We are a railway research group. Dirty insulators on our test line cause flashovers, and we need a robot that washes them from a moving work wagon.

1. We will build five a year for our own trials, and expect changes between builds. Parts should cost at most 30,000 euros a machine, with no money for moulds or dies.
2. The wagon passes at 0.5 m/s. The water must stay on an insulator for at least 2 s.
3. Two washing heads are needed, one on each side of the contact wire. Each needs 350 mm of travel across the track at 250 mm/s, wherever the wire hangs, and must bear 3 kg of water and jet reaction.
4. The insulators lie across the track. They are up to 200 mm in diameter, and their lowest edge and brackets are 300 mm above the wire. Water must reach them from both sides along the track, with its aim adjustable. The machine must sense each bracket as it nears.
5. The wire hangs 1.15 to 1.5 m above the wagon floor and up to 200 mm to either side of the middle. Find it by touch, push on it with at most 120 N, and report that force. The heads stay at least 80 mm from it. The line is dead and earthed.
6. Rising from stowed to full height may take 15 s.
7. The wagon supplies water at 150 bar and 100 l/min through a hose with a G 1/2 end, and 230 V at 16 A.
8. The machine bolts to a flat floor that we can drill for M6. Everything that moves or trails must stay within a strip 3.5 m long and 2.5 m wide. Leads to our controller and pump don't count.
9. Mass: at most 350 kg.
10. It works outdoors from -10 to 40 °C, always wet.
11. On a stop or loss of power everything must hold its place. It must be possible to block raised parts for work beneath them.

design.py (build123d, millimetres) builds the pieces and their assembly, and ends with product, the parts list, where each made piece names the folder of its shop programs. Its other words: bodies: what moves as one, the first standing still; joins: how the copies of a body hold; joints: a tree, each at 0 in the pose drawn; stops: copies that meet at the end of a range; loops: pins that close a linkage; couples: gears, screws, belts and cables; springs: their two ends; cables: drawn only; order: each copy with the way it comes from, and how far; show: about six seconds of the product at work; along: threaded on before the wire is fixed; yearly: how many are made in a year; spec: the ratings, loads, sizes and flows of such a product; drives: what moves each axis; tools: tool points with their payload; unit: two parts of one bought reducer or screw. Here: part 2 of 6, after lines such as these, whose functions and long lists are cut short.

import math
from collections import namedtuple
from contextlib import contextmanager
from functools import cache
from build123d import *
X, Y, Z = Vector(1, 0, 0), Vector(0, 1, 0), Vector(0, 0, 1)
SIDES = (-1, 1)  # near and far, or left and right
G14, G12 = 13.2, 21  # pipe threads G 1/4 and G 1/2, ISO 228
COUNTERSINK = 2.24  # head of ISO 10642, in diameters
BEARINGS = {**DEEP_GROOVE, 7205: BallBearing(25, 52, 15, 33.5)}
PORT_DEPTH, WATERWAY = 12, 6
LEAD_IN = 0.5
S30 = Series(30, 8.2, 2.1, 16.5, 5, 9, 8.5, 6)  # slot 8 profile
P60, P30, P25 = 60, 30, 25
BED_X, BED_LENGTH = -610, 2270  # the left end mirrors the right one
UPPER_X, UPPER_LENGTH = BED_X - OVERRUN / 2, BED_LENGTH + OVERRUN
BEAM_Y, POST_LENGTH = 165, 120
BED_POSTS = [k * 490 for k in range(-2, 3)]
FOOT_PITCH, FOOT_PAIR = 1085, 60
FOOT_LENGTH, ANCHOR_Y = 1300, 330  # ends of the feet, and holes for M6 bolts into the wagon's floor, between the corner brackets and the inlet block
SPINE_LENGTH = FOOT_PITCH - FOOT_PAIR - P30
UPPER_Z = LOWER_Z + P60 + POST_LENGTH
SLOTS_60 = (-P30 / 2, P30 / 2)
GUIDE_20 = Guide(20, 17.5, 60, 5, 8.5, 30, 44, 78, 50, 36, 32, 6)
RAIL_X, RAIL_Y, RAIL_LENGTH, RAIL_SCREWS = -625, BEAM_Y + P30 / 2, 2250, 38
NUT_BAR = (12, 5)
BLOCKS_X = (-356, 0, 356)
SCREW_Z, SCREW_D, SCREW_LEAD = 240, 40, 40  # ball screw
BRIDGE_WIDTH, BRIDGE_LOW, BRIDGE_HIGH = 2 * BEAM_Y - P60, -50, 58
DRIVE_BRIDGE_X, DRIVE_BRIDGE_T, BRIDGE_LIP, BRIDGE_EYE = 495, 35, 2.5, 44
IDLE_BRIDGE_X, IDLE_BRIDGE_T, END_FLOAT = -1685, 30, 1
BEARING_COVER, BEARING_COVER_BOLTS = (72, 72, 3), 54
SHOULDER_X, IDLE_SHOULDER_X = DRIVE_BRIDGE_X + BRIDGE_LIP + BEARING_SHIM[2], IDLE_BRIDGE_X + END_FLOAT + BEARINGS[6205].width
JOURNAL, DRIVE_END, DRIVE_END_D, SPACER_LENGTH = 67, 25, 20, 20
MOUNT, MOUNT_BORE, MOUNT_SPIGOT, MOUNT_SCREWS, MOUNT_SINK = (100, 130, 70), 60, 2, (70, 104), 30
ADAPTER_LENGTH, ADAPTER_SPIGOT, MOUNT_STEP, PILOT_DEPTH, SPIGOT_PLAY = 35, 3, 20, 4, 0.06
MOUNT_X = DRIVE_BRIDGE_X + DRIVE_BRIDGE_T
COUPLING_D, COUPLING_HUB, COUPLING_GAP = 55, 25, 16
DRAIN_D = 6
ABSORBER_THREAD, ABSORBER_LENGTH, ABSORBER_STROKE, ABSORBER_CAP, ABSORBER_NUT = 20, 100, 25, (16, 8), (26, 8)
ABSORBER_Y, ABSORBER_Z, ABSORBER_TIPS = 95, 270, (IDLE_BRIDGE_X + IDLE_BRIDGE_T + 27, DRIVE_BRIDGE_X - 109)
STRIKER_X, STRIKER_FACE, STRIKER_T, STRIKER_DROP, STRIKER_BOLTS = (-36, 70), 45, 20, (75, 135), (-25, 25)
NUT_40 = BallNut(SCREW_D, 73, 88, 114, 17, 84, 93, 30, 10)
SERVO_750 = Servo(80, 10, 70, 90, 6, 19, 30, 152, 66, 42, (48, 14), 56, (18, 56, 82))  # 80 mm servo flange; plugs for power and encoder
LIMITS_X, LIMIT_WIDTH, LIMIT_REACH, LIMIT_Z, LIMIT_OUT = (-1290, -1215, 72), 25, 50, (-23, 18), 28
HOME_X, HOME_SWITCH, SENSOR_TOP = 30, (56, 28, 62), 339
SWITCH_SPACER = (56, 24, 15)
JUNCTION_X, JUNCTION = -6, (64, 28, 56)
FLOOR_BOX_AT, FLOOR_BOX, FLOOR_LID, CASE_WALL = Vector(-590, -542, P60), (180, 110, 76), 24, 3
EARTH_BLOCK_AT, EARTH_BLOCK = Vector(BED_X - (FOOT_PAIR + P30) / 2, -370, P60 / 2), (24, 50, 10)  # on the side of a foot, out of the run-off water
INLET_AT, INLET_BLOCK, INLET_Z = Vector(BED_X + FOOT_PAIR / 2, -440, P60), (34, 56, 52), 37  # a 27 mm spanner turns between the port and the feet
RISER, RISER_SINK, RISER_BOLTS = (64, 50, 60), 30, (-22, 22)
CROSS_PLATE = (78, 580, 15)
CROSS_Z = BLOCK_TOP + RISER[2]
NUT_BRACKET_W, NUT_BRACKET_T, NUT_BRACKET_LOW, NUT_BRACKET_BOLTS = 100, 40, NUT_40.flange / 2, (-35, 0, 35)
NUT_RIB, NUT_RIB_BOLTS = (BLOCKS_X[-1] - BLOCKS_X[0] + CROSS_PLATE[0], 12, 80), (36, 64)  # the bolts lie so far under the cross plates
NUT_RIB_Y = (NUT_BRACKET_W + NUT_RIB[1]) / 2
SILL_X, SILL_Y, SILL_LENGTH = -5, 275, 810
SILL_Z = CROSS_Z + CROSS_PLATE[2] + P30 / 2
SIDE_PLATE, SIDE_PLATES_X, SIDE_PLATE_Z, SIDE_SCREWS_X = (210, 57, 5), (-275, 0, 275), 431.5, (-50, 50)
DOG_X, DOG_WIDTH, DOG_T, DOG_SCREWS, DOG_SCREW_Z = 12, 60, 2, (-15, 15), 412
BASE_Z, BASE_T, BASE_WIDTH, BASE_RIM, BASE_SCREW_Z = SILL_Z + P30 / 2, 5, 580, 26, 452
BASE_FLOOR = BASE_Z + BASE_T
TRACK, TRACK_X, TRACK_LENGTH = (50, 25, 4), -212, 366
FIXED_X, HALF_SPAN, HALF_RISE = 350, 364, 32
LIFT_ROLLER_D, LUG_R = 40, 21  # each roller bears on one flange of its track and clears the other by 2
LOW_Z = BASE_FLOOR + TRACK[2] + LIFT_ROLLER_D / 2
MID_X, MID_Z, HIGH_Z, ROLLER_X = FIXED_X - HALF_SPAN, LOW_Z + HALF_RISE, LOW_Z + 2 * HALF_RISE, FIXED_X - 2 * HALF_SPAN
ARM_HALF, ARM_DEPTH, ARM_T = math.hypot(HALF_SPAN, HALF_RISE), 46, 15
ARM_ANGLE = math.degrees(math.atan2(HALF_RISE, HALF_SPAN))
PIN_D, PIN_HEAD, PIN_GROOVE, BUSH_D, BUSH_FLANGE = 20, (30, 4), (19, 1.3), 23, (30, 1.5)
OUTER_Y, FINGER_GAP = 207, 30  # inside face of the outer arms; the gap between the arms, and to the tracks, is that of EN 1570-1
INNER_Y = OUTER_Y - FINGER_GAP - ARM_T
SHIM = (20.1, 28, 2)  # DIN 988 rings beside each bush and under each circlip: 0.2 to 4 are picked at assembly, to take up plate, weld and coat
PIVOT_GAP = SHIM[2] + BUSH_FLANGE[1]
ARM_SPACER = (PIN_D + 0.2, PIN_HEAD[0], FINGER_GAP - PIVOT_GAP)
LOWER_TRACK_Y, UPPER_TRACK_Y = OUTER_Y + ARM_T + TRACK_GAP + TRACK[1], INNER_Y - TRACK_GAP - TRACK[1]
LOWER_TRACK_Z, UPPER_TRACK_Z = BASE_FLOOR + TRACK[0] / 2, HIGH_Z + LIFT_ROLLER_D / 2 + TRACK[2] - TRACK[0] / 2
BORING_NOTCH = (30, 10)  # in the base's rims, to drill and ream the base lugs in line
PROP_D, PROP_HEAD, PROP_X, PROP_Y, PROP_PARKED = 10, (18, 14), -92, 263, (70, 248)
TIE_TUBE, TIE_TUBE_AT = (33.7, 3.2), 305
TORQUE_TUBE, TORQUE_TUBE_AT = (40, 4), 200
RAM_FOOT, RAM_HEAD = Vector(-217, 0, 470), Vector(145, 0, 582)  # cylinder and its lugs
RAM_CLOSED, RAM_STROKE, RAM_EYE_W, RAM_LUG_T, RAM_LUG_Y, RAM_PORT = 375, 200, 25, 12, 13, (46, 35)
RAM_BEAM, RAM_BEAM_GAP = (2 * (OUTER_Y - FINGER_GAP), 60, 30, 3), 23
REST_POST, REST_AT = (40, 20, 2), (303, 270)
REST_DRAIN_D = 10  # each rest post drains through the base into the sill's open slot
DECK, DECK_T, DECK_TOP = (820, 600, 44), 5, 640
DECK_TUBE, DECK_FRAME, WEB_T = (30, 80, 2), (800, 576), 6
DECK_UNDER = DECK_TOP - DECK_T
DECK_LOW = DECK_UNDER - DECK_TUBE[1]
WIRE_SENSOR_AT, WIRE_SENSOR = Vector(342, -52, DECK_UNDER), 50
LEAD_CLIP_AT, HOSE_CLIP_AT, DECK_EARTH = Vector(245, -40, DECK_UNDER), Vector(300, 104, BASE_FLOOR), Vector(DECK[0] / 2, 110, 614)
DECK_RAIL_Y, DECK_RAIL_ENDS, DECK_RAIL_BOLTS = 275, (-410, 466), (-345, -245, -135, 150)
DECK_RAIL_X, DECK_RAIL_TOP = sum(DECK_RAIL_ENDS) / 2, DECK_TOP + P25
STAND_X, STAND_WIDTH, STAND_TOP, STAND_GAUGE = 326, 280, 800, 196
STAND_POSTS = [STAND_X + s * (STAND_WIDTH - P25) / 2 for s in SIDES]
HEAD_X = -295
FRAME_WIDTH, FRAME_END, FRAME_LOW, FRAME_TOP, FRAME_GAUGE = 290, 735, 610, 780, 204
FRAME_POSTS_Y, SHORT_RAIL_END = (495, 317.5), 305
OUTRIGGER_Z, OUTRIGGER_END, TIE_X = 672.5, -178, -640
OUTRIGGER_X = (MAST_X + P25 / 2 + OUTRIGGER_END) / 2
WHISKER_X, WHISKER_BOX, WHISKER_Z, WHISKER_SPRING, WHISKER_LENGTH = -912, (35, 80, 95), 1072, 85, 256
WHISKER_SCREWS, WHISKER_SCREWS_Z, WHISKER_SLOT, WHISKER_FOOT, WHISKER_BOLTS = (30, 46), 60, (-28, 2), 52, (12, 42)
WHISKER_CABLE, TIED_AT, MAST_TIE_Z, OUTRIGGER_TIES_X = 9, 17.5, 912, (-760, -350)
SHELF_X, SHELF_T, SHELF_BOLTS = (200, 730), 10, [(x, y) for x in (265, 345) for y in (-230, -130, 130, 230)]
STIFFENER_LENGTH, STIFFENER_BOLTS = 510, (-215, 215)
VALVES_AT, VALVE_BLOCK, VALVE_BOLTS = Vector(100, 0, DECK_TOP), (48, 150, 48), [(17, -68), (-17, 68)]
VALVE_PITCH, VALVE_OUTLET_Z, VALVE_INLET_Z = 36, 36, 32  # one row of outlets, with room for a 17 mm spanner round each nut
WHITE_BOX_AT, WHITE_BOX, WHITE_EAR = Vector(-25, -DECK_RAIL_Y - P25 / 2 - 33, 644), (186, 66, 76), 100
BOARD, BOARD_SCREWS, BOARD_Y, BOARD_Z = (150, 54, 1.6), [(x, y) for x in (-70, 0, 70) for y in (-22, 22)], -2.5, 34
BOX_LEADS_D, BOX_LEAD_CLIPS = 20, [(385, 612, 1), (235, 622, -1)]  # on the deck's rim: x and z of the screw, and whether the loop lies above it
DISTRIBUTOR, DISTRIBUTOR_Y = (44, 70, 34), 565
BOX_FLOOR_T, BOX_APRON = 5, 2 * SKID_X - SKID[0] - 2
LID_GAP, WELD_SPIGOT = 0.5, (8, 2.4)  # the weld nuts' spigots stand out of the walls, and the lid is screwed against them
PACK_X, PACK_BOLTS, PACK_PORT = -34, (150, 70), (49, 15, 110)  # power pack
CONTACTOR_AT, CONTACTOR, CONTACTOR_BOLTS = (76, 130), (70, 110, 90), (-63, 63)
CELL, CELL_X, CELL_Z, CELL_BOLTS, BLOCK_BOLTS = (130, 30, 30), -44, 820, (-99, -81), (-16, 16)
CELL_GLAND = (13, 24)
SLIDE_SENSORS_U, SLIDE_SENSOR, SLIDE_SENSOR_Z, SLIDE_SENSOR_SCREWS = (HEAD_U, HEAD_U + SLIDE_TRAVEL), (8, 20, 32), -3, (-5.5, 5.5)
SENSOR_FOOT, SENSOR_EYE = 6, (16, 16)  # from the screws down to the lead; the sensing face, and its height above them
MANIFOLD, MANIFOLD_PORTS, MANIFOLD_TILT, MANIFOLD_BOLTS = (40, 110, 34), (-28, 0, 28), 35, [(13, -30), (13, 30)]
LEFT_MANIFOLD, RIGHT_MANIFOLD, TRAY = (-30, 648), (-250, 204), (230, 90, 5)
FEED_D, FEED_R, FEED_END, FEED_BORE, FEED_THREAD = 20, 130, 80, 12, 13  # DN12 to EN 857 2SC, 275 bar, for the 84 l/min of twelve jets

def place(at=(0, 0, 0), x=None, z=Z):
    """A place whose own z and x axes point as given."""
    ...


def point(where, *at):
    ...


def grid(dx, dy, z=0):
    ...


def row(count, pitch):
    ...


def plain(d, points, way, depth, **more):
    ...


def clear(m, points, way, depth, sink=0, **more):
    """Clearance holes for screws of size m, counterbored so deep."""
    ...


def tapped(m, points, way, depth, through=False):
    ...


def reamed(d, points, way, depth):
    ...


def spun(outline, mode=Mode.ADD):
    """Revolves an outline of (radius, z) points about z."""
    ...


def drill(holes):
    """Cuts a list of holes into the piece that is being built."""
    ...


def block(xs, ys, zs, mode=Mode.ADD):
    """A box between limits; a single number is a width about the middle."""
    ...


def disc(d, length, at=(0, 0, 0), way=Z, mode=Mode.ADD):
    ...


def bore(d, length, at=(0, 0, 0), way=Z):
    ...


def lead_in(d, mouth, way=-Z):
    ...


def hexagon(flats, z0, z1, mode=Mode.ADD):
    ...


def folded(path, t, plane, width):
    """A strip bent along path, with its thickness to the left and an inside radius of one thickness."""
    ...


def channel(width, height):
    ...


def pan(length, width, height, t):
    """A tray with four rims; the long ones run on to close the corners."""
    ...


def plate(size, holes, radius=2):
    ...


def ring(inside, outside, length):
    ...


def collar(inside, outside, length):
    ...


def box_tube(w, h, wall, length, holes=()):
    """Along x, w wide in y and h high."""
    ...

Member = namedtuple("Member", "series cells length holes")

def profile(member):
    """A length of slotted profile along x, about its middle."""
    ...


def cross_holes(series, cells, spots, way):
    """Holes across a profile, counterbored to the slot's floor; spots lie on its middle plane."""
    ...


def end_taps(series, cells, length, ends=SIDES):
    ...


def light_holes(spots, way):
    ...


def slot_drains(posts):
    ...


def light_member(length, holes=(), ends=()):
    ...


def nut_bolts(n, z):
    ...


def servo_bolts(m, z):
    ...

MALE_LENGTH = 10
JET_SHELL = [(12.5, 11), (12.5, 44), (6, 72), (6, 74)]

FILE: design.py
def make_nozzle_inlet():
    with BuildPart() as inlet:
        spun([(0, -MALE_LENGTH), (G14 / 2, -MALE_LENGTH), (G14 / 2, 0), (7.5, 0), (7.5, 7), (11, 7), (11, 11), (10, 11), (10, 20), (0, 20)])
        hexagon(19, 0, 5)
        bore(WATERWAY, 20 + MALE_LENGTH, (0, 0, -MALE_LENGTH))
    return inlet.part


def make_nozzle_housing():
    with BuildPart() as housing:
        spun([(10, 11), *JET_SHELL, (3, 74), (1.5, 68), (3.6, 65), (10, 42)])  # with the ceramic seat
    return housing.part


def make_nozzle_swirler():
    with BuildPart() as swirler:
        spun([(3, 20), (10, 20), (10, 22), (7, 22), (7, 28), (0, 28), (0, 26), (3, 26)])
        bore(3, 20, (-10, 2, 24), X)
    return swirler.part


def make_nozzle_rotor():
    with BuildPart() as rotor:
        spun([(2, 29), (4.5, 29), (4.5, 52), (2.9, 56), (2.9, 66), (1.5, 68), (0.5, 68), (0.5, 64), (2, 60)])
    return rotor.part


def make_nozzle_cover():
    with BuildPart() as cover:
        with BuildSketch(Plane.XZ):
            with BuildLine():
                Polyline((8.5, 75), (6, 75), *JET_SHELL[::-1], (11, 11), (11, 9.5), (14, 9.5), (16, 13))
                ThreePointArc((16, 13), (14.9, 44), (8.5, 75))
            make_face()
        revolve(axis=Axis.Z)
        for k in range(8):  # grip flutes
            with Locations(Rot(0, 0, 45 * k + 22.5) * Pos(16.9, 0, 38) * Rot(0, -4, 0)):
                Cylinder(2.4, 44, mode=Mode.SUBTRACT)
    return cover.part


def make_gland(m, cable):
    with BuildPart() as gland:
        spun([(0, -8), (m / 2, -8), (m / 2, 0), (m / 2 + 0.5, 0), (m / 2 + 0.5, 16), (cable / 2 + 1, 20), (0, 20)])
        hexagon(m + 3, 0, 3.5)
        hexagon(m + 3, 7, 14)
        bore(cable, 28, (0, 0, -8))
    return gland.part


THIN_NUT_T = 3


def make_thin_nut(m):
    with BuildPart() as nut:
        hexagon(m + 4, 0, THIN_NUT_T)
        bore(m, THIN_NUT_T)
    return nut.part


WELD_NUT_T, SEAL_T, STOP_WASHER, SPRING_WASHER = 7, 1.3, (5.3, 15, 1.2), (8.4, 16, 1.6)


def make_weld_nut():
    """Closed at the top, so that no water follows the thread."""
    with BuildPart() as nut:
        hexagon(10, 0, WELD_NUT_T)
        disc(*WELD_SPIGOT, way=-Z)
        bore(4, WELD_SPIGOT[1] + WELD_NUT_T - 1, (0, 0, -WELD_SPIGOT[1]))
    return nut.part


TAB_T, LUG_LENGTH = 1, 20


def make_earth_lug():
    """Ring terminal on z = 0; its barrel points along x."""
    with BuildPart() as terminal:
        disc(10, TAB_T)
        block((0, LUG_LENGTH / 2 + 1), 5, (0, TAB_T))
        disc(6, LUG_LENGTH / 2, (LUG_LENGTH / 2, 0, 3.2), X)
        bore(5.3, TAB_T)
    return terminal.part


def clip_axis(d):
    """Where the cable lies in a P-clip whose screw stands at the origin."""
    return Vector(0, d / 2 + 9, d / 2 + 2 * TAB_T)


def make_p_clip(d):
    with BuildPart() as clip:
        block(12, (-6, clip_axis(d).Y), (0, TAB_T))
        disc(d + 3 * TAB_T, 12, clip_axis(d) - X * 6, X)
        bore(d, 12, clip_axis(d) - X * 6, X)
        bore(5.3, TAB_T)
    return clip.part


PROXIMITY_LENGTH = 48


def make_limit_sensor():
    with BuildPart() as sensor:
        disc(12, PROXIMITY_LENGTH, way=-Z)
        chamfer(sensor.edges().filter_by(GeomType.CIRCLE), LEAD_IN)
    return sensor.part


HOME_HOLES = clear(5, [(x, -HOME_SWITCH[1], 0) for x in (-18, 18)], Y, HOME_SWITCH[1])
HOME_UP = SENSOR_TOP - UPPER_Z - SLOTS_60[1]


def make_home_switch():
    with BuildPart() as switch:
        block(HOME_SWITCH[0], (-HOME_SWITCH[1], 0), (HOME_UP - HOME_SWITCH[2], HOME_UP))
        fillet(switch.edges().filter_by(Axis.Y), 3)
        block(HOME_SWITCH[0], (-HOME_SWITCH[1], 1 - HOME_SWITCH[1]), (HOME_UP - 14, HOME_UP - 13), Mode.SUBTRACT)
        drill(HOME_HOLES)
    return switch.part


JUNCTION_HOLES = clear(5, [(s * 22, -JUNCTION[1], s * SLOTS_60[1]) for s in SIDES], Y, JUNCTION[1])
JUNCTION_SOCKET = tapped(12, [(JUNCTION[0] / 2 + 6, -JUNCTION[1] / 2, 0)], -X, 9)


def make_bed_junction():
    with BuildPart() as junction:
        block(JUNCTION[0], (-JUNCTION[1], 0), JUNCTION[2])
        fillet(junction.edges().filter_by(Axis.Y), 4)
        disc(18, 6, JUNCTION_SOCKET[0].at, -X)
        drill(JUNCTION_HOLES + JUNCTION_SOCKET)
    return junction.part


PLUG_LENGTH = 64
PLUG_BODY = [(11, 0), (11, 14), (9, 14), (9, 20), (10, 20), (10, 38), (6, 44), (5, PLUG_LENGTH), (0, PLUG_LENGTH)]


def make_cable_plug():
    with BuildPart() as plug:
        spun([(0, -7), (6, -7), (6, 0), *PLUG_BODY])
    return plug.part


LINE_PLUGS = {"Power plug": 26, "Encoder plug": 21, "Sensor plug": 15}  # over the coupling rings of M23, M17 and M12 plugs, so that none fits another's socket


def make_line_plug(d):
    scale = d / 2 / PLUG_BODY[0][0]
    with BuildPart() as plug:
        spun([(0, 10), (d / 2 - 2, 10), (d / 2 - 2, 0), *[(r * scale, z) for r, z in PLUG_BODY]])
        block((d / 2 - 4, d / 2 - 1), 2, (0, 10))  # key
    return plug.part


SLIDE_SENSOR_HOLES = clear(3, [(SLIDE_SENSOR[0], y, 0) for y in SLIDE_SENSOR_SCREWS], -X, SLIDE_SENSOR[0], 3)


def make_slide_sensor():
    with BuildPart() as sensor:
        block((0, SLIDE_SENSOR[0]), SLIDE_SENSOR[1], (-SENSOR_FOOT, SLIDE_SENSOR[2] - SENSOR_FOOT))
        chamfer(sensor.edges().filter_by(Axis.X), 1)
        bore(SENSOR_EYE[0], 0.2, (SLIDE_SENSOR[0], 0, SENSOR_EYE[1]), -X)
        drill(SLIDE_SENSOR_HOLES)
    return sensor.part


DISTRIBUTOR_HOLES = clear(5, [(-DISTRIBUTOR[0], y, 0) for y in (-24, 24)], X, DISTRIBUTOR[0], 5)


def make_distributor():
    with BuildPart() as case:
        block((-DISTRIBUTOR[0], 0), DISTRIBUTOR[1], (-10, DISTRIBUTOR[2] - 10))
        fillet(case.edges().filter_by(Axis.X), 2)
        drill(DISTRIBUTOR_HOLES)
    return case.part


WHISKER_HOLES = tapped(4, [(0, y, z + WHISKER_SCREWS_Z) for y, z, _ in grid(*WHISKER_SCREWS)], -X, 7)
WHISKER_LEAD = (-WHISKER_BOX[0] / 2, -27, -12)


def make_whisker_box():
    w, d, h = WHISKER_BOX
    with BuildPart() as case:
        block((-w, 0), d, (0, h))
        fillet(case.edges().filter_by(Axis.X), 3)
        with BuildSketch(Plane.YZ.offset(-8)):  # seam of the lid
            with Locations((0, h / 2)):
                Rectangle(d + 2, h + 2)
                RectangleRounded(d - 1.6, h - 1.6, 2, mode=Mode.SUBTRACT)
        extrude(amount=0.8, mode=Mode.SUBTRACT)
        disc(15, -WHISKER_LEAD[2], WHISKER_LEAD)
        drill(WHISKER_HOLES)
    return case.part


def make_whisker_rod():
    with BuildPart() as whisker:
        spun([(0, 0), (10, 0), (10, 4), (5, 9), (3, 9), (3, WHISKER_SPRING), (1.5, WHISKER_SPRING + 3), (1.5, WHISKER_LENGTH), (0, WHISKER_LENGTH)])
    return whisker.part


CELL_FIXED = clear(5, [(x, 0, CELL[2]) for x in CELL_BOLTS], -Z, CELL[2])
CELL_LOADED = tapped(5, [(x, 0, CELL[2]) for x in BLOCK_BOLTS], -Z, 12)
CELL_LEAD = Vector(CELL_X - CELL[0] / 2 - CELL_GLAND[1], 0, CELL[2] / 2)  # the mouth of its gland


def make_load_cell():
    with BuildPart() as cell:
        block((CELL_X - CELL[0] / 2, CELL_X + CELL[0] / 2), CELL[1], (0, CELL[2]))
        for s in SIDES:
            bore(20, CELL[1], (CELL_X + 7 * s, -CELL[1] / 2, CELL[2] / 2), Y)
        disc(CELL_GLAND[0] - 2, CELL_GLAND[1], CELL_LEAD, X)
        with BuildSketch(Plane.YZ.offset(CELL_LEAD.X + 3), Plane.YZ.offset(CELL_LEAD.X + CELL_GLAND[1] - 8)):  # the gland's cap nut and body
            with Locations((0, CELL_LEAD.Z)):
                RegularPolygon(CELL_GLAND[0] / 2, 6, major_radius=False)
        extrude(amount=8)
        drill(CELL_FIXED + CELL_LOADED)
    return cell.part


WIRE_SENSOR_HOLES = clear(4, [(0, y, 4) for y in (-32, 32)], -Z, 4)


def make_wire_sensor():
    with BuildPart() as sensor:
        block(WIRE_SENSOR, WIRE_SENSOR, (0, WIRE_SENSOR))
        fillet(sensor.edges().filter_by(Axis.Y).group_by(Axis.Z)[-1], 10)
        block(30, 78, (0, 4))
        disc(8, 8, (0, 0, WIRE_SENSOR))
        drill(WIRE_SENSOR_HOLES)
    return sensor.part


def make_wire_eye():
    with BuildPart() as eye:
        disc(4, BASE_T, way=-Z)
        hexagon(8, 0, 4)
        disc(10, 3, (0, -1.5, 8), Y)
        bore(5, 3, (0, -1.5, 8), Y)
    return eye.part


def make_cable_tie():
    """Round a light profile along z, and the cable that lies on its +x side."""
    with BuildPart() as tie:
        for grow, mode in ((1, Mode.ADD), (0, Mode.SUBTRACT)):
            with BuildSketch() as loop:
                RectangleRounded(P25 + 2 * grow, P25 + 2 * grow, 1.5 + grow)
                Polygon((P25 / 2, -P25 / 2 - grow + 2), (TIED_AT + 2.5, -4 - grow), (TIED_AT + 2.5, 4 + grow), (P25 / 2, P25 / 2 + grow - 2), align=None)
                with Locations((TIED_AT, 0)):
                    Circle(WHISKER_CABLE / 2 + 0.3 + grow)
            extrude(loop.sketch, 2.4, both=True, mode=mode)
        block((4, 10), (P25 / 2 + 0.5, P25 / 2 + 5), 6)  # head
    return tie.part


VALVE_OUTLETS = tapped(G14, [(-VALVE_BLOCK[0] / 2, y, VALVE_OUTLET_Z) for y in row(4, VALVE_PITCH)], X, PORT_DEPTH)  # the inner pair feeds the right manifolds, the outer pair the left
VALVE_INLET = tapped(G12, [(0, -VALVE_BLOCK[1] / 2, VALVE_INLET_Z)], Y, FEED_THREAD + 3)
VALVE_HOLES = clear(5, [(x, y, VALVE_BLOCK[2]) for x, y in VALVE_BOLTS], -Z, VALVE_BLOCK[2])


def make_valve_block():
    relief = Vector(0, VALVE_BLOCK[1] / 2, VALVE_INLET_Z)
    with BuildPart() as valves:
        block(VALVE_BLOCK[0], VALVE_BLOCK[1], (0, VALVE_BLOCK[2]))
        for s in SIDES:
            disc(34, 36, (0, s * VALVE_PITCH, VALVE_BLOCK[2]))  # one coil for each head
        block((-12, 12), 2 * VALVE_PITCH, (VALVE_BLOCK[2] + 8, VALVE_BLOCK[2] + 32))
        disc(28, 55, relief, Y)  # relief valve, which blows off downward
        disc(18, 20, relief + Y * 18, -Z)
        bore(FEED_BORE, 12, relief + Y * 18 - Z * 20)
        bore(FEED_BORE, VALVE_BLOCK[1] - 10, VALVE_INLET[0].at, Y)
        for h in VALVE_OUTLETS:
            bore(8, VALVE_BLOCK[0] / 2, h.at, h.way)
        drill(VALVE_OUTLETS + VALVE_INLET + VALVE_HOLES)
    return valves.part


PACK_HOLES = clear(5, grid(*PACK_BOLTS, 6), -Z, 6)
PACK_OUTLET = tapped(G14, [PACK_PORT], -X, PORT_DEPTH)
PACK_AXIS = 78
PACK_GLAND = (40, CONTACTOR_AT[1], 150)  # the mouth of the motor lead's gland


def make_power_pack():
    with BuildPart() as pack:
        disc(124, 160, (0, 45, PACK_AXIS), Y)  # motor
        disc(128, 150, (0, -45, PACK_AXIS), -Y)  # tank
        fillet(pack.edges().filter_by(GeomType.CIRCLE), 8)
        block(2 * PACK_PORT[0], 94, (6, 135))  # pump and valve block
        block(PACK_BOLTS[0] + 20, PACK_BOLTS[1] + 20, (0, 6))
        block(60, (80, 150), (PACK_AXIS, 165))  # terminal box
        disc(18, 10, PACK_GLAND, -X)
        disc(30, 36, (0, 0, 135))  # lowering valve
        disc(19, 22, (30, -28, 135))  # flow regulator beside it
        disc(32, 80, (0, -130, PACK_AXIS))  # filler
        drill(PACK_HOLES + PACK_OUTLET)
    return pack.part


CONTACTOR_HOLES = clear(4, [(0, y, 5) for y in CONTACTOR_BOLTS], -Z, 5)
CONTACTOR_EARTH = (20, -CONTACTOR[1] / 2 - 8, 12)
CONTACTOR_GLANDS = [(x, y, CONTACTOR[2] + 14) for x, y in ((-15, -32), (15, -32), (-15, 0), (0, 32))]  # mains, coil, motor, roller switch


def make_contactor():
    with BuildPart() as case:
        block(CONTACTOR[0], CONTACTOR[1], (0, CONTACTOR[2]))
        fillet(case.edges().filter_by(Axis.Z), 5)
        block(30, 2 * CONTACTOR_BOLTS[1] + 12, (0, 5))
        for x, y, z in CONTACTOR_GLANDS:
            disc(18, z - CONTACTOR[2], (x, y, CONTACTOR[2]))
        disc(12, 10, CONTACTOR_EARTH, Y)
        drill(CONTACTOR_HOLES)
    return case.part


def make_drain_plug():
    """The head seats on z = 0; water leaves by a labyrinth and a cross hole."""
    with BuildPart() as plug:
        hexagon(17, 0, 9)
        disc(12, BOX_FLOOR_T, way=-Z)
        bore(4, BOX_FLOOR_T + 7, (0, 0, -BOX_FLOOR_T))
        bore(3, 20, (0, -10, 5), Y)
    return plug.part


def enclosure(size, floor=0):
    """A moulded case, open above, or its lid, open below."""
    with BuildSketch() as plan:
        RectangleRounded(size[0], size[1], 6)
    extrude(plan.sketch, size[2])
    with BuildSketch(Plane.XY.offset(floor)) as room:
        RectangleRounded(size[0] - 2 * CASE_WALL, size[1] - 2 * CASE_WALL, 6 - CASE_WALL)
    extrude(room.sketch, size[2] - CASE_WALL, mode=Mode.SUBTRACT)


WHITE_LID_SCREWS, WHITE_LID_T = (WHITE_BOX[0] - 14, WHITE_BOX[1] - 14), 4
WHITE_EAR_Z = DECK_TOP + P25 / 2 - WHITE_BOX_AT.Z
WHITE_EARS = clear(5, [(s * WHITE_EAR, WHITE_BOX[1] / 2 - 3, WHITE_EAR_Z) for s in SIDES], Y, 3)
WHITE_GLANDS = plain(12.2, [(x, -20, 0) for x in (-45, -20)], Z, CASE_WALL) + plain(12.2, [(x + 14, WHITE_BOX[1] / 2, 58) for x in row(5, 21)], -Y, CASE_WALL)
WHITE_TAPS = tapped(3, [(x, BOARD_Y + y, BOARD_Z) for x, y in BOARD_SCREWS], -Z, 8) + tapped(4, grid(*WHITE_LID_SCREWS, WHITE_BOX[2]), -Z, 10)
WHITE_LID_HOLES = clear(4, grid(*WHITE_LID_SCREWS, WHITE_LID_T), -Z, WHITE_LID_T)


def make_junction_box():
    with BuildPart() as case:
        enclosure(WHITE_BOX, CASE_WALL)
        for at in grid(*WHITE_LID_SCREWS):
            disc(11, WHITE_BOX[2], at)
        for x, y in BOARD_SCREWS:
            disc(7, BOARD_Z, (x, BOARD_Y + y, 0))
        block(2 * WHITE_EAR + 14, (WHITE_BOX[1] / 2 - 3, WHITE_BOX[1] / 2), (0, 2 * WHITE_EAR_Z))
        drill(WHITE_EARS + WHITE_GLANDS + WHITE_TAPS)
    return case.part


def make_junction_box_lid():
    return plate((*WHITE_BOX[:2], WHITE_LID_T), WHITE_LID_HOLES, 6)


FLOOR_BOX_HOLES = clear(6, [(BED_X + s * FOOT_PAIR / 2 - FLOOR_BOX_AT.X, s * 35, 4) for s in SIDES], -Z, 4)
FLOOR_GLANDS = plain(16.2, [(FLOOR_BOX[0] / 2, y, z) for z in (63, 40, 17) for y in (11, 36)], -X, CASE_WALL)
SMALL_GLANDS = plain(12.2, [(FLOOR_BOX[0] / 2, -26, 17)], -X, CASE_WALL) + plain(12.2, [(-66, FLOOR_BOX[1] / 2, 17)], -Y, CASE_WALL)  # red pair, earth lead
# Each circuit has a socket of its own size, and the two servo sockets are keyed apart, so that no plug fits another's
Socket = namedtuple("Socket", "thread shell key y z")
SOCKETS = {"Near servo socket": Socket(20, 23, 0, 24, 57), "Far servo socket": Socket(20, 23, 80, -24, 57), "Mains socket": Socket(16, 17, 0, 24, 23), "Control socket": Socket(25, 27, 0, -24, 23)}
FLOOR_SOCKETS = [h for s in SOCKETS.values() for h in plain(s.thread + 0.2, [(-FLOOR_BOX[0] / 2, s.y, s.z)], X, CASE_WALL)]
STOP_BUTTON_AT = (FLOOR_BOX[0] / 2, -26, 50)
TERMINALS_X, TERMINALS_Z, TERMINAL_SCREWS, POLES = -15, 16, (-36, 36), row(12, 5)
TIERS = [(60, 10), (46, 22), (32, 34)]  # width, and height of the clamps
FLOOR_TAPS = tapped(4, [(TERMINALS_X, y, TERMINALS_Z) for y in TERMINAL_SCREWS], -Z, 10)
TERMINAL_HOLES = clear(4, [(0, y, 4) for y in TERMINAL_SCREWS], -Z, 4)
LATCHES_X = (-54, 54)


def make_connection_box():
    with BuildPart() as case:
        enclosure(FLOOR_BOX, CASE_WALL)
        block(FLOOR_BOX[0] - 8, FLOOR_BOX[1] - 8, (0, 4))
        for y in TERMINAL_SCREWS:
            disc(10, TERMINALS_Z, (TERMINALS_X, y, 0))
        bore(22.3, CASE_WALL, STOP_BUTTON_AT, -X)  # 22 mm panel hole, IEC 60947-5-1
        drill(FLOOR_BOX_HOLES + FLOOR_GLANDS + SMALL_GLANDS + FLOOR_SOCKETS + FLOOR_TAPS)
    return case.part


def make_connection_box_lid():
    with BuildPart() as lid:
        enclosure((*FLOOR_BOX[:2], FLOOR_LID))
        fillet(lid.edges().group_by(Axis.Z)[-1], 2)
    return lid.part


def make_connection_box_latch():
    with BuildPart() as latch:
        block(20, (-4, 0), 40)
        block(10, (-4, -2), (-14, 14), Mode.SUBTRACT)
        disc(5, 20, (-10, -4, 12), X)
    return latch.part


def make_terminal_row():
    with BuildPart() as terminals:
        block(20, 84, (0, 4))
        for width, z in TIERS:
            block(width, 60, (z - 6, z + 6))
        for y in POLES[1:]:
            block(TIERS[-1][0], (y - 2.8, y - 2.2), (TIERS[-1][1] + 3, TIERS[-1][1] + 6), Mode.SUBTRACT)
        drill(TERMINAL_HOLES)
    return terminals.part


SOCKET_DEPTH, CONTACTS_DEPTH = 14, 42


def make_panel_socket(s):
    m, r = s.thread / 2, s.shell / 2
    with BuildPart() as socket:
        spun([(0, -SOCKET_DEPTH), (m, -SOCKET_DEPTH), (m, 0), (r + 2, 0), (r + 2, 3), (r, 3), (r, 14), (r - 2, 14), (r - 2, 4), (0, 4)])
        with Locations(Rot(0, 0, s.key) * Pos(r - 2, 0, 9)):
            Box(2, 2, 10)  # key
    return socket.part


def make_stop_button():
    with BuildPart() as button:
        spun([(0, -12), (11, -12), (11, 0), (14, 0), (14, 10), (10, 10), (10, 18), (20, 18), (20, 25), (12, 30), (0, 31)])
    return button.part


def make_stop_button_contacts():
    with BuildPart() as contacts:
        disc(29, 10, way=-Z)  # fixing ring
        block(30, 30, (-CONTACTS_DEPTH, -10))
        bore(22, 10, way=-Z)
    return contacts.part


# ================================================================ made pieces: bed
def beam(side):
    posts = cross_holes(S30, (2, 2), [(BED_X - UPPER_X + x + dx, -side * SLOTS_60[1], 0) for x in BED_POSTS for dx in SLOTS_60], -Z)
    bridges = [DRIVE_BRIDGE_X + DRIVE_BRIDGE_T / 2, IDLE_BRIDGE_X + IDLE_BRIDGE_T / 2]
    return Member(S30, (2, 2), UPPER_LENGTH, posts + cross_holes(S30, (2, 2), [(x - UPPER_X, 0, z) for x in bridges for z in SLOTS_60], Y * -side))


def along(holes, way):
    return [h for h in holes if h.way.dot(way) > 0.9]


NEAR_BEAM, FAR_BEAM = beam(-1), beam(1)
LOWER_BEAM = Member(S30, (2, 2), BED_LENGTH, cross_holes(S30, (2, 2), [(x + dx, SLOTS_60[0], 0) for x in BED_POSTS for dx in SLOTS_60], Z))
BED_POST = Member(S30, (2, 2), POST_LENGTH, end_taps(S30, (2, 2), POST_LENGTH))
SPINE = Member(S30, (2, 2), SPINE_LENGTH, end_taps(S30, (2, 2), SPINE_LENGTH))

FOOT = Member(S30, (1, 2), FOOT_LENGTH, cross_holes(S30, (1, 2), [(s, 0, s) for s in SLOTS_60], -Y) + cross_holes(S30, (1, 2), [(s * ANCHOR_Y, 0, 0) for s in SIDES], -Z))
SILL = Member(S30, (1, 1), SILL_LENGTH, cross_holes(S30, (1, 1), [(x + dx - SILL_X, 0, 0) for x in BLOCKS_X for dx in RISER_BOLTS], -Z))


def make_near_beam():
    return profile(NEAR_BEAM)


def make_far_beam():
    return profile(FAR_BEAM)


def make_lower_beam():
    return profile(LOWER_BEAM)


def make_bed_post():
    return profile(BED_POST)


def make_spine():
    return profile(SPINE)


def make_foot():
    return profile(FOOT)


def make_sill():
    return profile(SILL)


NUT_BAR_HOLES = tapped(GUIDE_20.screw, [(x, 0, NUT_BAR[1] / 2) for x in row(RAIL_SCREWS, GUIDE_20.pitch)], -Z, NUT_BAR[1], True)


def make_nut_bar():
    with BuildPart() as bar:
        Box(RAIL_LENGTH, *NUT_BAR)
        drill(NUT_BAR_HOLES)
    return bar.part


def bridge_taps(t):
    ends = [h for s in SIDES for h in tapped(6, [(s * BRIDGE_WIDTH / 2, UPPER_Z + z - SCREW_Z, t / 2) for z in SLOTS_60], X * -s, 22)]
    return ends + tapped(ABSORBER_THREAD, [(s * ABSORBER_Y, ABSORBER_Z - SCREW_Z, t) for s in SIDES], -Z, t, True)


DRIVE_BRIDGE_HOLES = bridge_taps(DRIVE_BRIDGE_T) + tapped(8, grid(*MOUNT_SCREWS[::-1], DRIVE_BRIDGE_T), -Z, 18)
IDLE_BRIDGE_HOLES = bridge_taps(IDLE_BRIDGE_T) + tapped(5, grid(BEARING_COVER_BOLTS, BEARING_COVER_BOLTS, IDLE_BRIDGE_T), -Z, 11)
IDLE_BRIDGE_LIP = IDLE_BRIDGE_T - BEARINGS[6205].width - 2 * END_FLOAT


def make_drive_bridge(holes=DRIVE_BRIDGE_HOLES):
    with BuildPart() as bridge:
        block(BRIDGE_WIDTH, (BRIDGE_LOW, BRIDGE_HIGH), (0, DRIVE_BRIDGE_T))
        bore(BRIDGE_EYE, DRIVE_BRIDGE_T)
        bore(BEARINGS[7205].outside, DRIVE_BRIDGE_T, (0, 0, BRIDGE_LIP))  # seat of two 7205, H7
        lead_in(BEARINGS[7205].outside, (0, 0, DRIVE_BRIDGE_T))
        drill(holes)
    return bridge.part


def make_idle_bridge(holes=IDLE_BRIDGE_HOLES):
    with BuildPart() as bridge:
        block(BRIDGE_WIDTH, (BRIDGE_LOW, BRIDGE_HIGH), (0, IDLE_BRIDGE_T))
        bore(BRIDGE_EYE, IDLE_BRIDGE_T)
        bore(BEARINGS[6205].outside, IDLE_BRIDGE_T, (0, 0, IDLE_BRIDGE_LIP))  # seat of the floating 6205, H7
        lead_in(BEARINGS[6205].outside, (0, 0, IDLE_BRIDGE_T))
        drill(holes)
    return bridge.part


BEARING_COVER_HOLES = clear(5, grid(BEARING_COVER_BOLTS, BEARING_COVER_BOLTS, BEARING_COVER[2]), -Z, BEARING_COVER[2])


def make_bearing_cover(holes=BEARING_COVER_HOLES):
    return plate(BEARING_COVER, holes, 8)


MOUNT_BOLTS = clear(8, grid(*MOUNT_SCREWS[::-1], MOUNT[2]), -Z, MOUNT[2], MOUNT_SINK)
COUPLING_X = SHOULDER_X + JOURNAL


def coupling_holes(size, z):
    """A plugged hole for the coupling's key above, and a drain below."""
    wall = (size - MOUNT_BORE) / 2 + 1
    return tapped(G14, [(0, size / 2, z)], -Y, wall, True) + plain(DRAIN_D, [(0, -size / 2, z)], Y, wall)


MOUNT_KEY_HOLES = coupling_holes(MOUNT[0], COUPLING_X + COUPLING_HUB / 2 - MOUNT_X)
MOTOR_MOUNT_HOLES = MOUNT_BOLTS + tapped(6, servo_bolts(SERVO_750, MOUNT[2]), -Z, 13) + MOUNT_KEY_HOLES


def make_motor_mount(holes=MOTOR_MOUNT_HOLES):
    with BuildPart() as mount:
        with BuildSketch():
            RectangleRounded(MOUNT[1], MOUNT[0], 4)
        extrude(amount=MOUNT[2])
        disc(BEARINGS[7205].outside - SPIGOT_PLAY, MOUNT_SPIGOT, way=-Z)  # clamps the outer rings
        bore(BRIDGE_EYE, MOUNT[2], (0, 0, -MOUNT_SPIGOT))
        bore(MOUNT_BORE, MOUNT[2], (0, 0, MOUNT_STEP))
        bore(SERVO_750.pilot, PILOT_DEPTH, (0, 0, MOUNT[2]), -Z)
        lead_in(SERVO_750.pilot, (0, 0, MOUNT[2]))
        drill(holes)
    return mount.part


ADAPTER_KEY_HOLES = coupling_holes(SERVO_750.flange, ADAPTER_LENGTH - 4 - COUPLING_HUB / 2)
MOTOR_ADAPTER_HOLES = clear(6, servo_bolts(SERVO_750, ADAPTER_LENGTH), -Z, ADAPTER_LENGTH) + ADAPTER_KEY_HOLES


def make_motor_adapter(holes=MOTOR_ADAPTER_HOLES):
    with BuildPart() as adapter:
        with BuildSketch():
            RectangleRounded(SERVO_750.flange, SERVO_750.flange, 4)
        extrude(amount=ADAPTER_LENGTH)
        disc(SERVO_750.pilot - SPIGOT_PLAY, ADAPTER_SPIGOT, way=-Z)
        bore(MOUNT_BORE, ADAPTER_LENGTH + ADAPTER_SPIGOT, (0, 0, -ADAPTER_SPIGOT))
        bore(SERVO_750.pilot, PILOT_DEPTH, (0, 0, ADAPTER_LENGTH), -Z)  # pilot of an 80 mm servo flange
        lead_in(SERVO_750.pilot, (0, 0, ADAPTER_LENGTH))
        drill(holes)
    return adapter.part


BEARING_SPACER = (BEARINGS[7205].bore + 0.1, 33, SPACER_LENGTH)


def make_bearing_spacer():
    return collar(*BEARING_SPACER)


LIMIT_T = 2.5
LIMIT_BOLT = clear(6, [(0, 0, LIMIT_T)], -Z, LIMIT_T)
LIMIT_BRACKET_HOLES = LIMIT_BOLT + plain(12.5, [(0, LIMIT_Z[1], LIMIT_OUT)], -Y, LIMIT_T)


def make_limit_bracket(holes=LIMIT_BRACKET_HOLES):
    with BuildPart() as bracket:
        folded([(LIMIT_Z[0], LIMIT_REACH), (LIMIT_Z[0], 0), (LIMIT_Z[1], 0), (LIMIT_Z[1], LIMIT_REACH)], LIMIT_T, Plane.YZ, LIMIT_WIDTH)
        drill(holes)
    return bracket.part


SWITCH_SPACER_HOLES = clear(5, [(h.at.X, 0, SWITCH_SPACER[2]) for h in HOME_HOLES], -Z, SWITCH_SPACER[2])


def make_switch_spacer(holes=SWITCH_SPACER_HOLES):
    return plate(SWITCH_SPACER, holes)


INLET_BOLTS = clear(6, [(0, y, INLET_BLOCK[2]) for y in (-19, 19)], -Z, INLET_BLOCK[2], 9)
INLET_PORT = tapped(G12, [(INLET_BLOCK[0] / 2, 0, INLET_Z)], -X, INLET_BLOCK[0], True)  # G 1/2 for the pump's hose
INLET_BLOCK_HOLES = INLET_BOLTS + INLET_PORT


def make_inlet_block(holes=INLET_BLOCK_HOLES):
    return plate(INLET_BLOCK, holes)


EARTH_BLOCK_BOLTS = clear(6, [(0, y, EARTH_BLOCK[2]) for y in SLOTS_60], -Z, EARTH_BLOCK[2])
EARTH_BLOCK_HOLES = EARTH_BLOCK_BOLTS + tapped(5, [(0, 0, EARTH_BLOCK[2])], -Z, EARTH_BLOCK[2], True)


def make_earth_block(holes=EARTH_BLOCK_HOLES):
    """Left bare; the foot's anodising is ground off under it, and both its faces get contact grease."""
    return plate(EARTH_BLOCK, holes)


# ================================================================ made pieces: carriage
RISER_SCREWS = clear(5, grid(GUIDE_20.holes_x, GUIDE_20.holes_y, RISER[2]), -Z, RISER[2], RISER_SINK)
RISER_HOLES = RISER_SCREWS + tapped(8, [(x, 0, RISER[2]) for x in RISER_BOLTS], -Z, 18)


def make_riser(holes=RISER_HOLES):
    return plate(RISER, holes, 3)


CROSS_BOLTS = clear(8, [(x, s * RAIL_Y, CROSS_PLATE[2]) for x in RISER_BOLTS for s in SIDES], -Z, CROSS_PLATE[2])
NUT_BRACKET_SCREWS = clear(8, [(0, y, CROSS_PLATE[2]) for y in NUT_BRACKET_BOLTS], -Z, CROSS_PLATE[2])
STRIKER_SCREWS = clear(8, [(x, s * ABSORBER_Y, CROSS_PLATE[2]) for x in STRIKER_BOLTS for s in SIDES], -Z, CROSS_PLATE[2])
RIB_SCREWS = clear(6, [(x, s * NUT_RIB_Y, CROSS_PLATE[2]) for x in RISER_BOLTS for s in SIDES], -Z, CROSS_PLATE[2])
CROSS_PLATE_HOLES = CROSS_BOLTS + NUT_BRACKET_SCREWS + STRIKER_SCREWS + RIB_SCREWS + tapped(6, [(x, s * SILL_Y, CROSS_PLATE[2]) for x in RISER_BOLTS for s in SIDES], -Z, CROSS_PLATE[2], True)


def make_cross_plate(holes=CROSS_PLATE_HOLES):
    return plate(CROSS_PLATE, holes)


BED_NUT_BOLTS = [(y, x, z) for x, y, z in nut_bolts(NUT_40, NUT_BRACKET_T)]  # the nut's flange stands upright, with its flats to the sides
NUT_BRACKET_HOLES = tapped(NUT_40.bolt, BED_NUT_BOLTS, -Z, 21) + tapped(8, [(x, CROSS_Z - SCREW_Z, NUT_BRACKET_T / 2) for x in NUT_BRACKET_BOLTS], -Y, 18)
NUT_BRACKET_HOLES += [h for s in SIDES for h in tapped(8, [(s * NUT_BRACKET_W / 2, CROSS_Z - SCREW_Z - drop, NUT_BRACKET_T / 2) for drop in NUT_RIB_BOLTS], X * -s, 21)]


def make_nut_bracket(holes=NUT_BRACKET_HOLES):
    with BuildPart() as bracket:
        block(NUT_BRACKET_W, (-NUT_BRACKET_LOW, CROSS_Z - SCREW_Z), (0, NUT_BRACKET_T))
        fillet(bracket.edges().filter_by(Axis.Z).group_by(Axis.Y)[0], 8)
        bore(NUT_40.body, NUT_BRACKET_T)  # seat of the 40 x 40 ball nut, H7
        lead_in(NUT_40.body, (0, 0, NUT_BRACKET_T))
        drill(holes)
    return bracket.part


NUT_RIB_SCREWS = clear(8, [(0, -NUT_RIB[1] / 2, NUT_RIB[2] / 2 - drop) for drop in NUT_RIB_BOLTS], Y, NUT_RIB[1])
NUT_RIB_HOLES = NUT_RIB_SCREWS + tapped(6, [(x + dx, 0, NUT_RIB[2] / 2) for x in BLOCKS_X for dx in RISER_BOLTS], -Z, 18)


def make_nut_rib():
    with BuildPart() as rib:
        Box(*NUT_RIB)
        drill(NUT_RIB_HOLES)
    return rib.part


STRIKER_HOLES = tapped(8, [(x, 0, STRIKER_T / 2) for x in STRIKER_BOLTS], -Y, 18)
STRIKER_ROOT = 8


def make_striker(holes=STRIKER_HOLES):
    """Hangs from y = 0, with x toward the carriage's middle; its toe meets a shock absorber, and the rest passes over the bridge."""
    with BuildPart() as striker:
        block(STRIKER_X, (-STRIKER_DROP[1], 0), (0, STRIKER_T))
        block((STRIKER_X[0], STRIKER_FACE), [-y for y in STRIKER_DROP], (0, STRIKER_T), Mode.SUBTRACT)
        fillet(striker.edges().filter_by(Axis.Z).sort_by_distance((STRIKER_FACE, -STRIKER_DROP[0], STRIKER_T / 2))[0], STRIKER_ROOT)
        drill(holes)
    return striker.part


def side_screws(z):
    return clear(5, [(x, z - SIDE_PLATE_Z, SIDE_PLATE[2]) for x in SIDE_SCREWS_X], -Z, SIDE_PLATE[2], cone=COUNTERSINK * 5)


SIDE_PLATE_HOLES = side_screws(SILL_Z) + side_screws(BASE_SCREW_Z)
DOG_PLATE_HOLES = SIDE_PLATE_HOLES + tapped(4, [(DOG_X - SILL_X + x, DOG_SCREW_Z - SIDE_PLATE_Z, SIDE_PLATE[2]) for x in DOG_SCREWS], -Z, SIDE_PLATE[2], True)


def make_side_plate(holes=SIDE_PLATE_HOLES):
    return plate(SIDE_PLATE, holes, 1)


def make_dog_plate(holes=DOG_PLATE_HOLES):
    return plate(SIDE_PLATE, holes, 1)


SWITCH_DOG_HOLES = clear(4, [(x, 0, DOG_T) for x in DOG_SCREWS], -Z, DOG_T)


def make_switch_dog(holes=SWITCH_DOG_HOLES):
    drop, slant = DOG_SCREW_Z - SENSOR_TOP - 2 - DOG_T, 40
    with BuildPart() as dog:
        folded([(-drop, -87), (-drop, -slant), (slant - drop, 0), (9, 0)], DOG_T, Plane.YZ, DOG_WIDTH)
        drill(holes)
    return dog.part


# ================================================================ made pieces: scissor lift
LIFT_BASE_HOLES = [h for s in SIDES for h in tapped(5, [(x + dx, s * BASE_WIDTH / 2, BASE_SCREW_Z - BASE_Z) for x in SIDE_PLATES_X for dx in SIDE_SCREWS_X], Y * -s, BASE_T, True)]
LIFT_BASE_HOLES += tapped(5, [(HOSE_CLIP_AT.X - SILL_X, HOSE_CLIP_AT.Y, BASE_T)], -Z, BASE_T, True)
LIFT_BASE_HOLES += tapped(4, [(WIRE_SENSOR_AT.X - SILL_X, WIRE_SENSOR_AT.Y, BASE_T)], -Z, BASE_T, True)  # for the end of the draw-wire
LIFT_BASE_HOLES += plain(PROP_D + 0.5, [(PROP_PARKED[0] - SILL_X, s * PROP_PARKED[1], BASE_T) for s in SIDES], -Z, BASE_T)
REST_DRAINS = plain(REST_DRAIN_D, [(REST_AT[0] - SILL_X, s * REST_AT[1], BASE_T) for s in SIDES], -Z, BASE_T)
LIFT_BASE_HOLES += REST_DRAINS


def make_lift_base(holes=LIFT_BASE_HOLES):
    with BuildPart() as base:
        folded(channel(BASE_WIDTH, BASE_RIM), BASE_T, Plane.YZ, SILL_LENGTH)
        with BuildSketch():
            with Locations((80, 0)):
                RectangleRounded(380, 340, 30)  # window
        extrude(amount=BASE_T, mode=Mode.SUBTRACT)
        block([FIXED_X - SILL_X + x for x in row(2, BORING_NOTCH[0])], BASE_WIDTH, (BASE_RIM - BORING_NOTCH[1], BASE_RIM), Mode.SUBTRACT)
        drill(holes)
    return base.part


TRACK_HOLES = [h for s in SIDES for h in plain(PROP_D + 0.5, [(PROP_X - TRACK_X, s * TRACK[0] / 2, LOWER_TRACK_Y - PROP_Y)], Y * -s, TRACK[2])]


def make_track():
    w, h, wall = TRACK
    with BuildPart() as track:
        block(TRACK_LENGTH, w, (0, h))
        block(TRACK_LENGTH, w - 2 * wall, (wall, h), Mode.SUBTRACT)
        drill(TRACK_HOLES)
    return track.part


def make_cylinder_beam():
    return box_tube(*RAM_BEAM[1:], RAM_BEAM[0])


def make_rest_post():
    return box_tube(*REST_POST, DECK_LOW - BASE_FLOOR)


def lug(drop, left, right, t, holes):
    """An eye about the origin, on a foot that lies drop below it."""
    with BuildPart() as eye:
        with BuildSketch():
            Circle(LUG_R)
            Polygon((-left, -drop), (right, -drop), (LUG_R, 0), (-LUG_R, 0), align=None)
        extrude(amount=t)
        drill(holes)
    return eye.part


PIVOT_LUG_HOLES = reamed(BUSH_D, [(0, 0, ARM_T)], -Z, ARM_T)
RAM_LUG_HOLES = reamed(PIN_D + 0.2, [(0, 0, RAM_LUG_T)], -Z, RAM_LUG_T)  # the pair is welded on a mandrel; the play takes up what the weld pulls


def make_base_lug(holes=PIVOT_LUG_HOLES):
    return lug(LOW_Z - BASE_FLOOR, 50, 45, ARM_T, holes)


def make_deck_lug(holes=PIVOT_LUG_HOLES):
    with BuildPart() as eye:
        with BuildSketch():
            Circle(LUG_R - 1)
            Polygon((-45, HIGH_Z - DECK_UNDER), (LUG_R - 1, HIGH_Z - DECK_UNDER), (LUG_R - 1, 0), (1 - LUG_R, 0), align=None)
        extrude(amount=ARM_T)
        drill(holes)
    return eye.part


def make_cylinder_lug(holes=RAM_LUG_HOLES):
    with BuildPart() as eye:
        with BuildSketch():
            Circle(LUG_R)
            Polygon((-RAM_BEAM_GAP, BASE_FLOOR - RAM_FOOT.Z), (32, BASE_FLOOR - RAM_FOOT.Z), (LUG_R, 0), (-RAM_BEAM_GAP, 0), align=None)
        extrude(amount=RAM_LUG_T)
        drill(holes)
    return eye.part


def arm(holes):
    with BuildPart() as bar:
        with BuildSketch():
            SlotCenterToCenter(2 * ARM_HALF, ARM_DEPTH)
        extrude(amount=ARM_T)
        drill(holes)
    return bar.part


ARM_ENDS = reamed(PIN_D, [(s * ARM_HALF, 0, ARM_T) for s in SIDES], -Z, ARM_T)
OUTER_ARM_HOLES, INNER_ARM_HOLES = ARM_ENDS + reamed(PIN_D, [(0, 0, ARM_T)], -Z, ARM_T), ARM_ENDS + PIVOT_LUG_HOLES


def make_outer_arm(holes=OUTER_ARM_HOLES):
    return arm(holes)


def make_inner_arm(holes=INNER_ARM_HOLES):
    return arm(holes)


def make_tie_tube():
    return ring(TIE_TUBE[0] - 2 * TIE_TUBE[1], TIE_TUBE[0], 2 * OUTER_Y)


def make_torque_tube():
    return box_tube(TORQUE_TUBE[0], TORQUE_TUBE[0], TORQUE_TUBE[1], 2 * INNER_Y)


def arm_place(angle, y=0):
    """On the middle pivot: x runs along an arm that rises to the right by angle, and z points to the near side."""
    return place((MID_X, y, MID_Z), X, -Y) * Rot(0, 0, angle)


LEVER_EYE = point((arm_place(-ARM_ANGLE) * Pos(TORQUE_TUBE_AT, 0)).inverse(), RAM_HEAD)
LIFT_LEVER_HOLES = reamed(PIN_D, [(LEVER_EYE.X, LEVER_EYE.Y, RAM_LUG_T)], -Z, RAM_LUG_T)


def make_lift_lever(holes=LIFT_LEVER_HOLES):
    w, slope = TORQUE_TUBE[0] / 2 + 12, Z.cross(LEVER_EYE.normalized()) * LUG_R
    with BuildPart() as lever:
        with BuildSketch():
            with Locations(LEVER_EYE):
                Circle(LUG_R)
            Polygon((-w, -w), (w, -w), (w, w), LEVER_EYE - slope, LEVER_EYE + slope, align=None)
            RectangleRounded(TORQUE_TUBE[0] + 0.1, TORQUE_TUBE[0] + 0.1, 1.5 * TORQUE_TUBE[1], mode=Mode.SUBTRACT)
        extrude(amount=RAM_LUG_T)
        drill(holes)
    return lever.part


PRESS = 0.04
PIVOT_GRIP, RAM_GRIP = [stack + SHIM[2] + 0.2 for stack in (2 * ARM_T + PIVOT_GAP, 2 * (RAM_LUG_Y + RAM_LUG_T))]
LONG_GRIP = PIVOT_GRIP + ARM_SPACER[2]


def pin_outline(grip, seat=0):
    """Head below z = 0, a pressed seat if it has one, a running length, and a groove for a DIN 471 circlip."""
    r, run, groove, end = PIN_D / 2 + PRESS / 2, PIN_D / 2 - 0.02, PIN_GROOVE[0] / 2, grip + PIN_GROOVE[1] + 2.5
    head = [(0, -PIN_HEAD[1]), (PIN_HEAD[0] / 2 - LEAD_IN, -PIN_HEAD[1]), (PIN_HEAD[0] / 2, LEAD_IN - PIN_HEAD[1]), (PIN_HEAD[0] / 2, 0)]
    shank = [(r, 0), (r, seat - 1), (run, seat)] if seat else [(run, 0)]
    return head + shank + [(run, grip), (groove, grip), (groove, grip + PIN_GROOVE[1]), (run, grip + PIN_GROOVE[1]), (run, end - 1), (run - 1, end), (0, end)]


def turned(outline, holes=()):
    with BuildPart() as piece:
        spun(outline)
        drill(holes)
    return piece.part


PIVOT_PIN, LONG_PIN, CYLINDER_PIN = pin_outline(PIVOT_GRIP, ARM_T), pin_outline(LONG_GRIP, ARM_T), pin_outline(RAM_GRIP)  # the cylinder's pins slide out by hand
PROP_LENGTH = TRACK[0] - 0.5
PROP_SHANK = [(PROP_D / 2 - LEAD_IN, -PROP_LENGTH), (PROP_D / 2, LEAD_IN - PROP_LENGTH), (PROP_D / 2, 0), (PROP_HEAD[0] / 2, 0)]


def make_pivot_pin():
    return turned(PIVOT_PIN)


def make_long_pin():
    return turned(LONG_PIN)


def make_prop_pin():
    r, high = PROP_HEAD[0] / 2, PROP_HEAD[1]
    return turned([(0, -PROP_LENGTH), *PROP_SHANK, (r, high - LEAD_IN), (r - LEAD_IN, high), (0, high)])


def make_arm_spacer():
    return collar(*ARM_SPACER)


def make_cylinder_pin():
    return turned(CYLINDER_PIN)


def make_lift_roller():
    return collar(BUSH_D, LIFT_ROLLER_D, ARM_T)


DECK_TAPS = [(x, s * DECK_RAIL_Y) for x in DECK_RAIL_BOLTS for s in SIDES] + SHELF_BOLTS + [(VALVES_AT.X + x, VALVES_AT.Y + y) for x, y in VALVE_BOLTS]
DECK_TAPS += [(RIGHT_MANIFOLD[0] - x, s * RIGHT_MANIFOLD[1] + y) for s in SIDES for x, y in MANIFOLD_BOLTS]
DECK_TAPS += [(LEAD_CLIP_AT.X, LEAD_CLIP_AT.Y)]
DECK_HOLES = tapped(5, [(x, -y, 0) for x, y in DECK_TAPS], Z, DECK_T, True) + tapped(5, [(DECK_EARTH.X, -DECK_EARTH.Y, DECK_TOP - DECK_EARTH.Z)], -X, DECK_T, True)
DECK_HOLES += tapped(4, [(WIRE_SENSOR_AT.X, h.at.Y - WIRE_SENSOR_AT.Y, 0) for h in WIRE_SENSOR_HOLES], Z, DECK_T, True)
DECK_HOLES += tapped(5, [(x, DECK[1] / 2, DECK_TOP - z) for x, z, _ in BOX_LEAD_CLIPS], -Y, DECK_T, True)


def make_deck(holes=DECK_HOLES):
    """Lies upside down: its top is z = 0."""
    with BuildPart() as deck:
        pan(*DECK, DECK_T)
        drill(holes)
    return deck.part


DECK_SIDE_Y, DECK_END_X = (DECK_FRAME[1] - DECK_TUBE[0]) / 2, (DECK_FRAME[0] - DECK_TUBE[0]) / 2
DECK_SIDE_HOLES = plain(12, [(x, 0, DECK_TUBE[1] / 2) for x in DECK_RAIL_BOLTS], -Z, DECK_TUBE[2] + 1)  # room for the screws' tips


def make_deck_side():
    return box_tube(*DECK_TUBE, DECK_FRAME[0], DECK_SIDE_HOLES)


def make_deck_end():
    return box_tube(*DECK_TUBE, DECK_FRAME[1] - 2 * DECK_TUBE[0])


def make_deck_web(holes=()):
    end, deep, knee = DECK_END_X - DECK_TUBE[0] / 2, UPPER_TRACK_Z - TRACK[0] / 2 - DECK_UNDER, TRACK_X + TRACK_LENGTH / 2
    with BuildPart() as web:
        with BuildSketch():
            Polygon((-end, deep), (knee, deep), (knee + 150, -60), (end, -60), (end, 0), (-end, 0), align=None)
            with Locations(*[(x + TRACK_X + 20, -42) for x in row(3, 95)]):
                Circle(24, mode=Mode.SUBTRACT)
        extrude(amount=WEB_T)
        drill(holes)
    return web.part


# ================================================================ made pieces: frames on the deck
GAUGE_X = [HEAD_X + s * FRAME_GAUGE / 2 for s in SIDES]
FRAME_POST_LENGTH = FRAME_TOP - FRAME_LOW - 2 * P25
SHORT_RAIL_Y = (FRAME_END - P25 + SHORT_RAIL_END) / 2
DECK_RAIL_BOLT_HOLES = light_holes([x - DECK_RAIL_X for x in DECK_RAIL_BOLTS], -Z)
DECK_RAIL = light_member(DECK_RAIL_ENDS[1] - DECK_RAIL_ENDS[0], DECK_RAIL_BOLT_HOLES + light_holes([x - DECK_RAIL_X for x in GAUGE_X + STAND_POSTS], Z) + slot_drains([x - DECK_RAIL_X for x in STAND_POSTS]))
DECK_POST = light_member(FRAME_TOP - P25 - DECK_RAIL_TOP, ends=SIDES)
STAND_POST = light_member(STAND_TOP - P25 - DECK_RAIL_TOP, ends=SIDES)
STAND_RAIL = light_member(STAND_WIDTH, light_holes([x - STAND_X for x in STAND_POSTS], -Z) + light_holes(row(2, STAND_GAUGE), Y) + slot_drains([x - STAND_X for x in STAND_POSTS]))
STAND_RUNNER = light_member(2 * DECK_RAIL_Y - P25, ends=SIDES)
STIFFENER = light_member(STIFFENER_LENGTH, light_holes(STIFFENER_BOLTS, -Z))
FRAME_RAIL = light_member(FRAME_WIDTH, light_holes(row(2, FRAME_WIDTH - P25), -Z) + light_holes(row(2, FRAME_GAUGE), Y) + slot_drains(row(2, FRAME_WIDTH - P25)))
FRAME_POST = light_member(FRAME_POST_LENGTH, ends=SIDES)
LONG_RAIL = light_member(2 * (FRAME_END - P25), light_holes([s * y for y in (*FRAME_POSTS_Y, DECK_RAIL_Y) for s in SIDES], -Z), SIDES)
SHORT_RAIL = light_member(FRAME_END - P25 - SHORT_RAIL_END, light_holes([y - SHORT_RAIL_Y for y in FRAME_POSTS_Y], Z), [1])
OUTRIGGER_BOLTS, TIE_BOLT = [light_holes([x - OUTRIGGER_X for x in spots], -Z) for spots in (GAUGE_X, [TIE_X])]
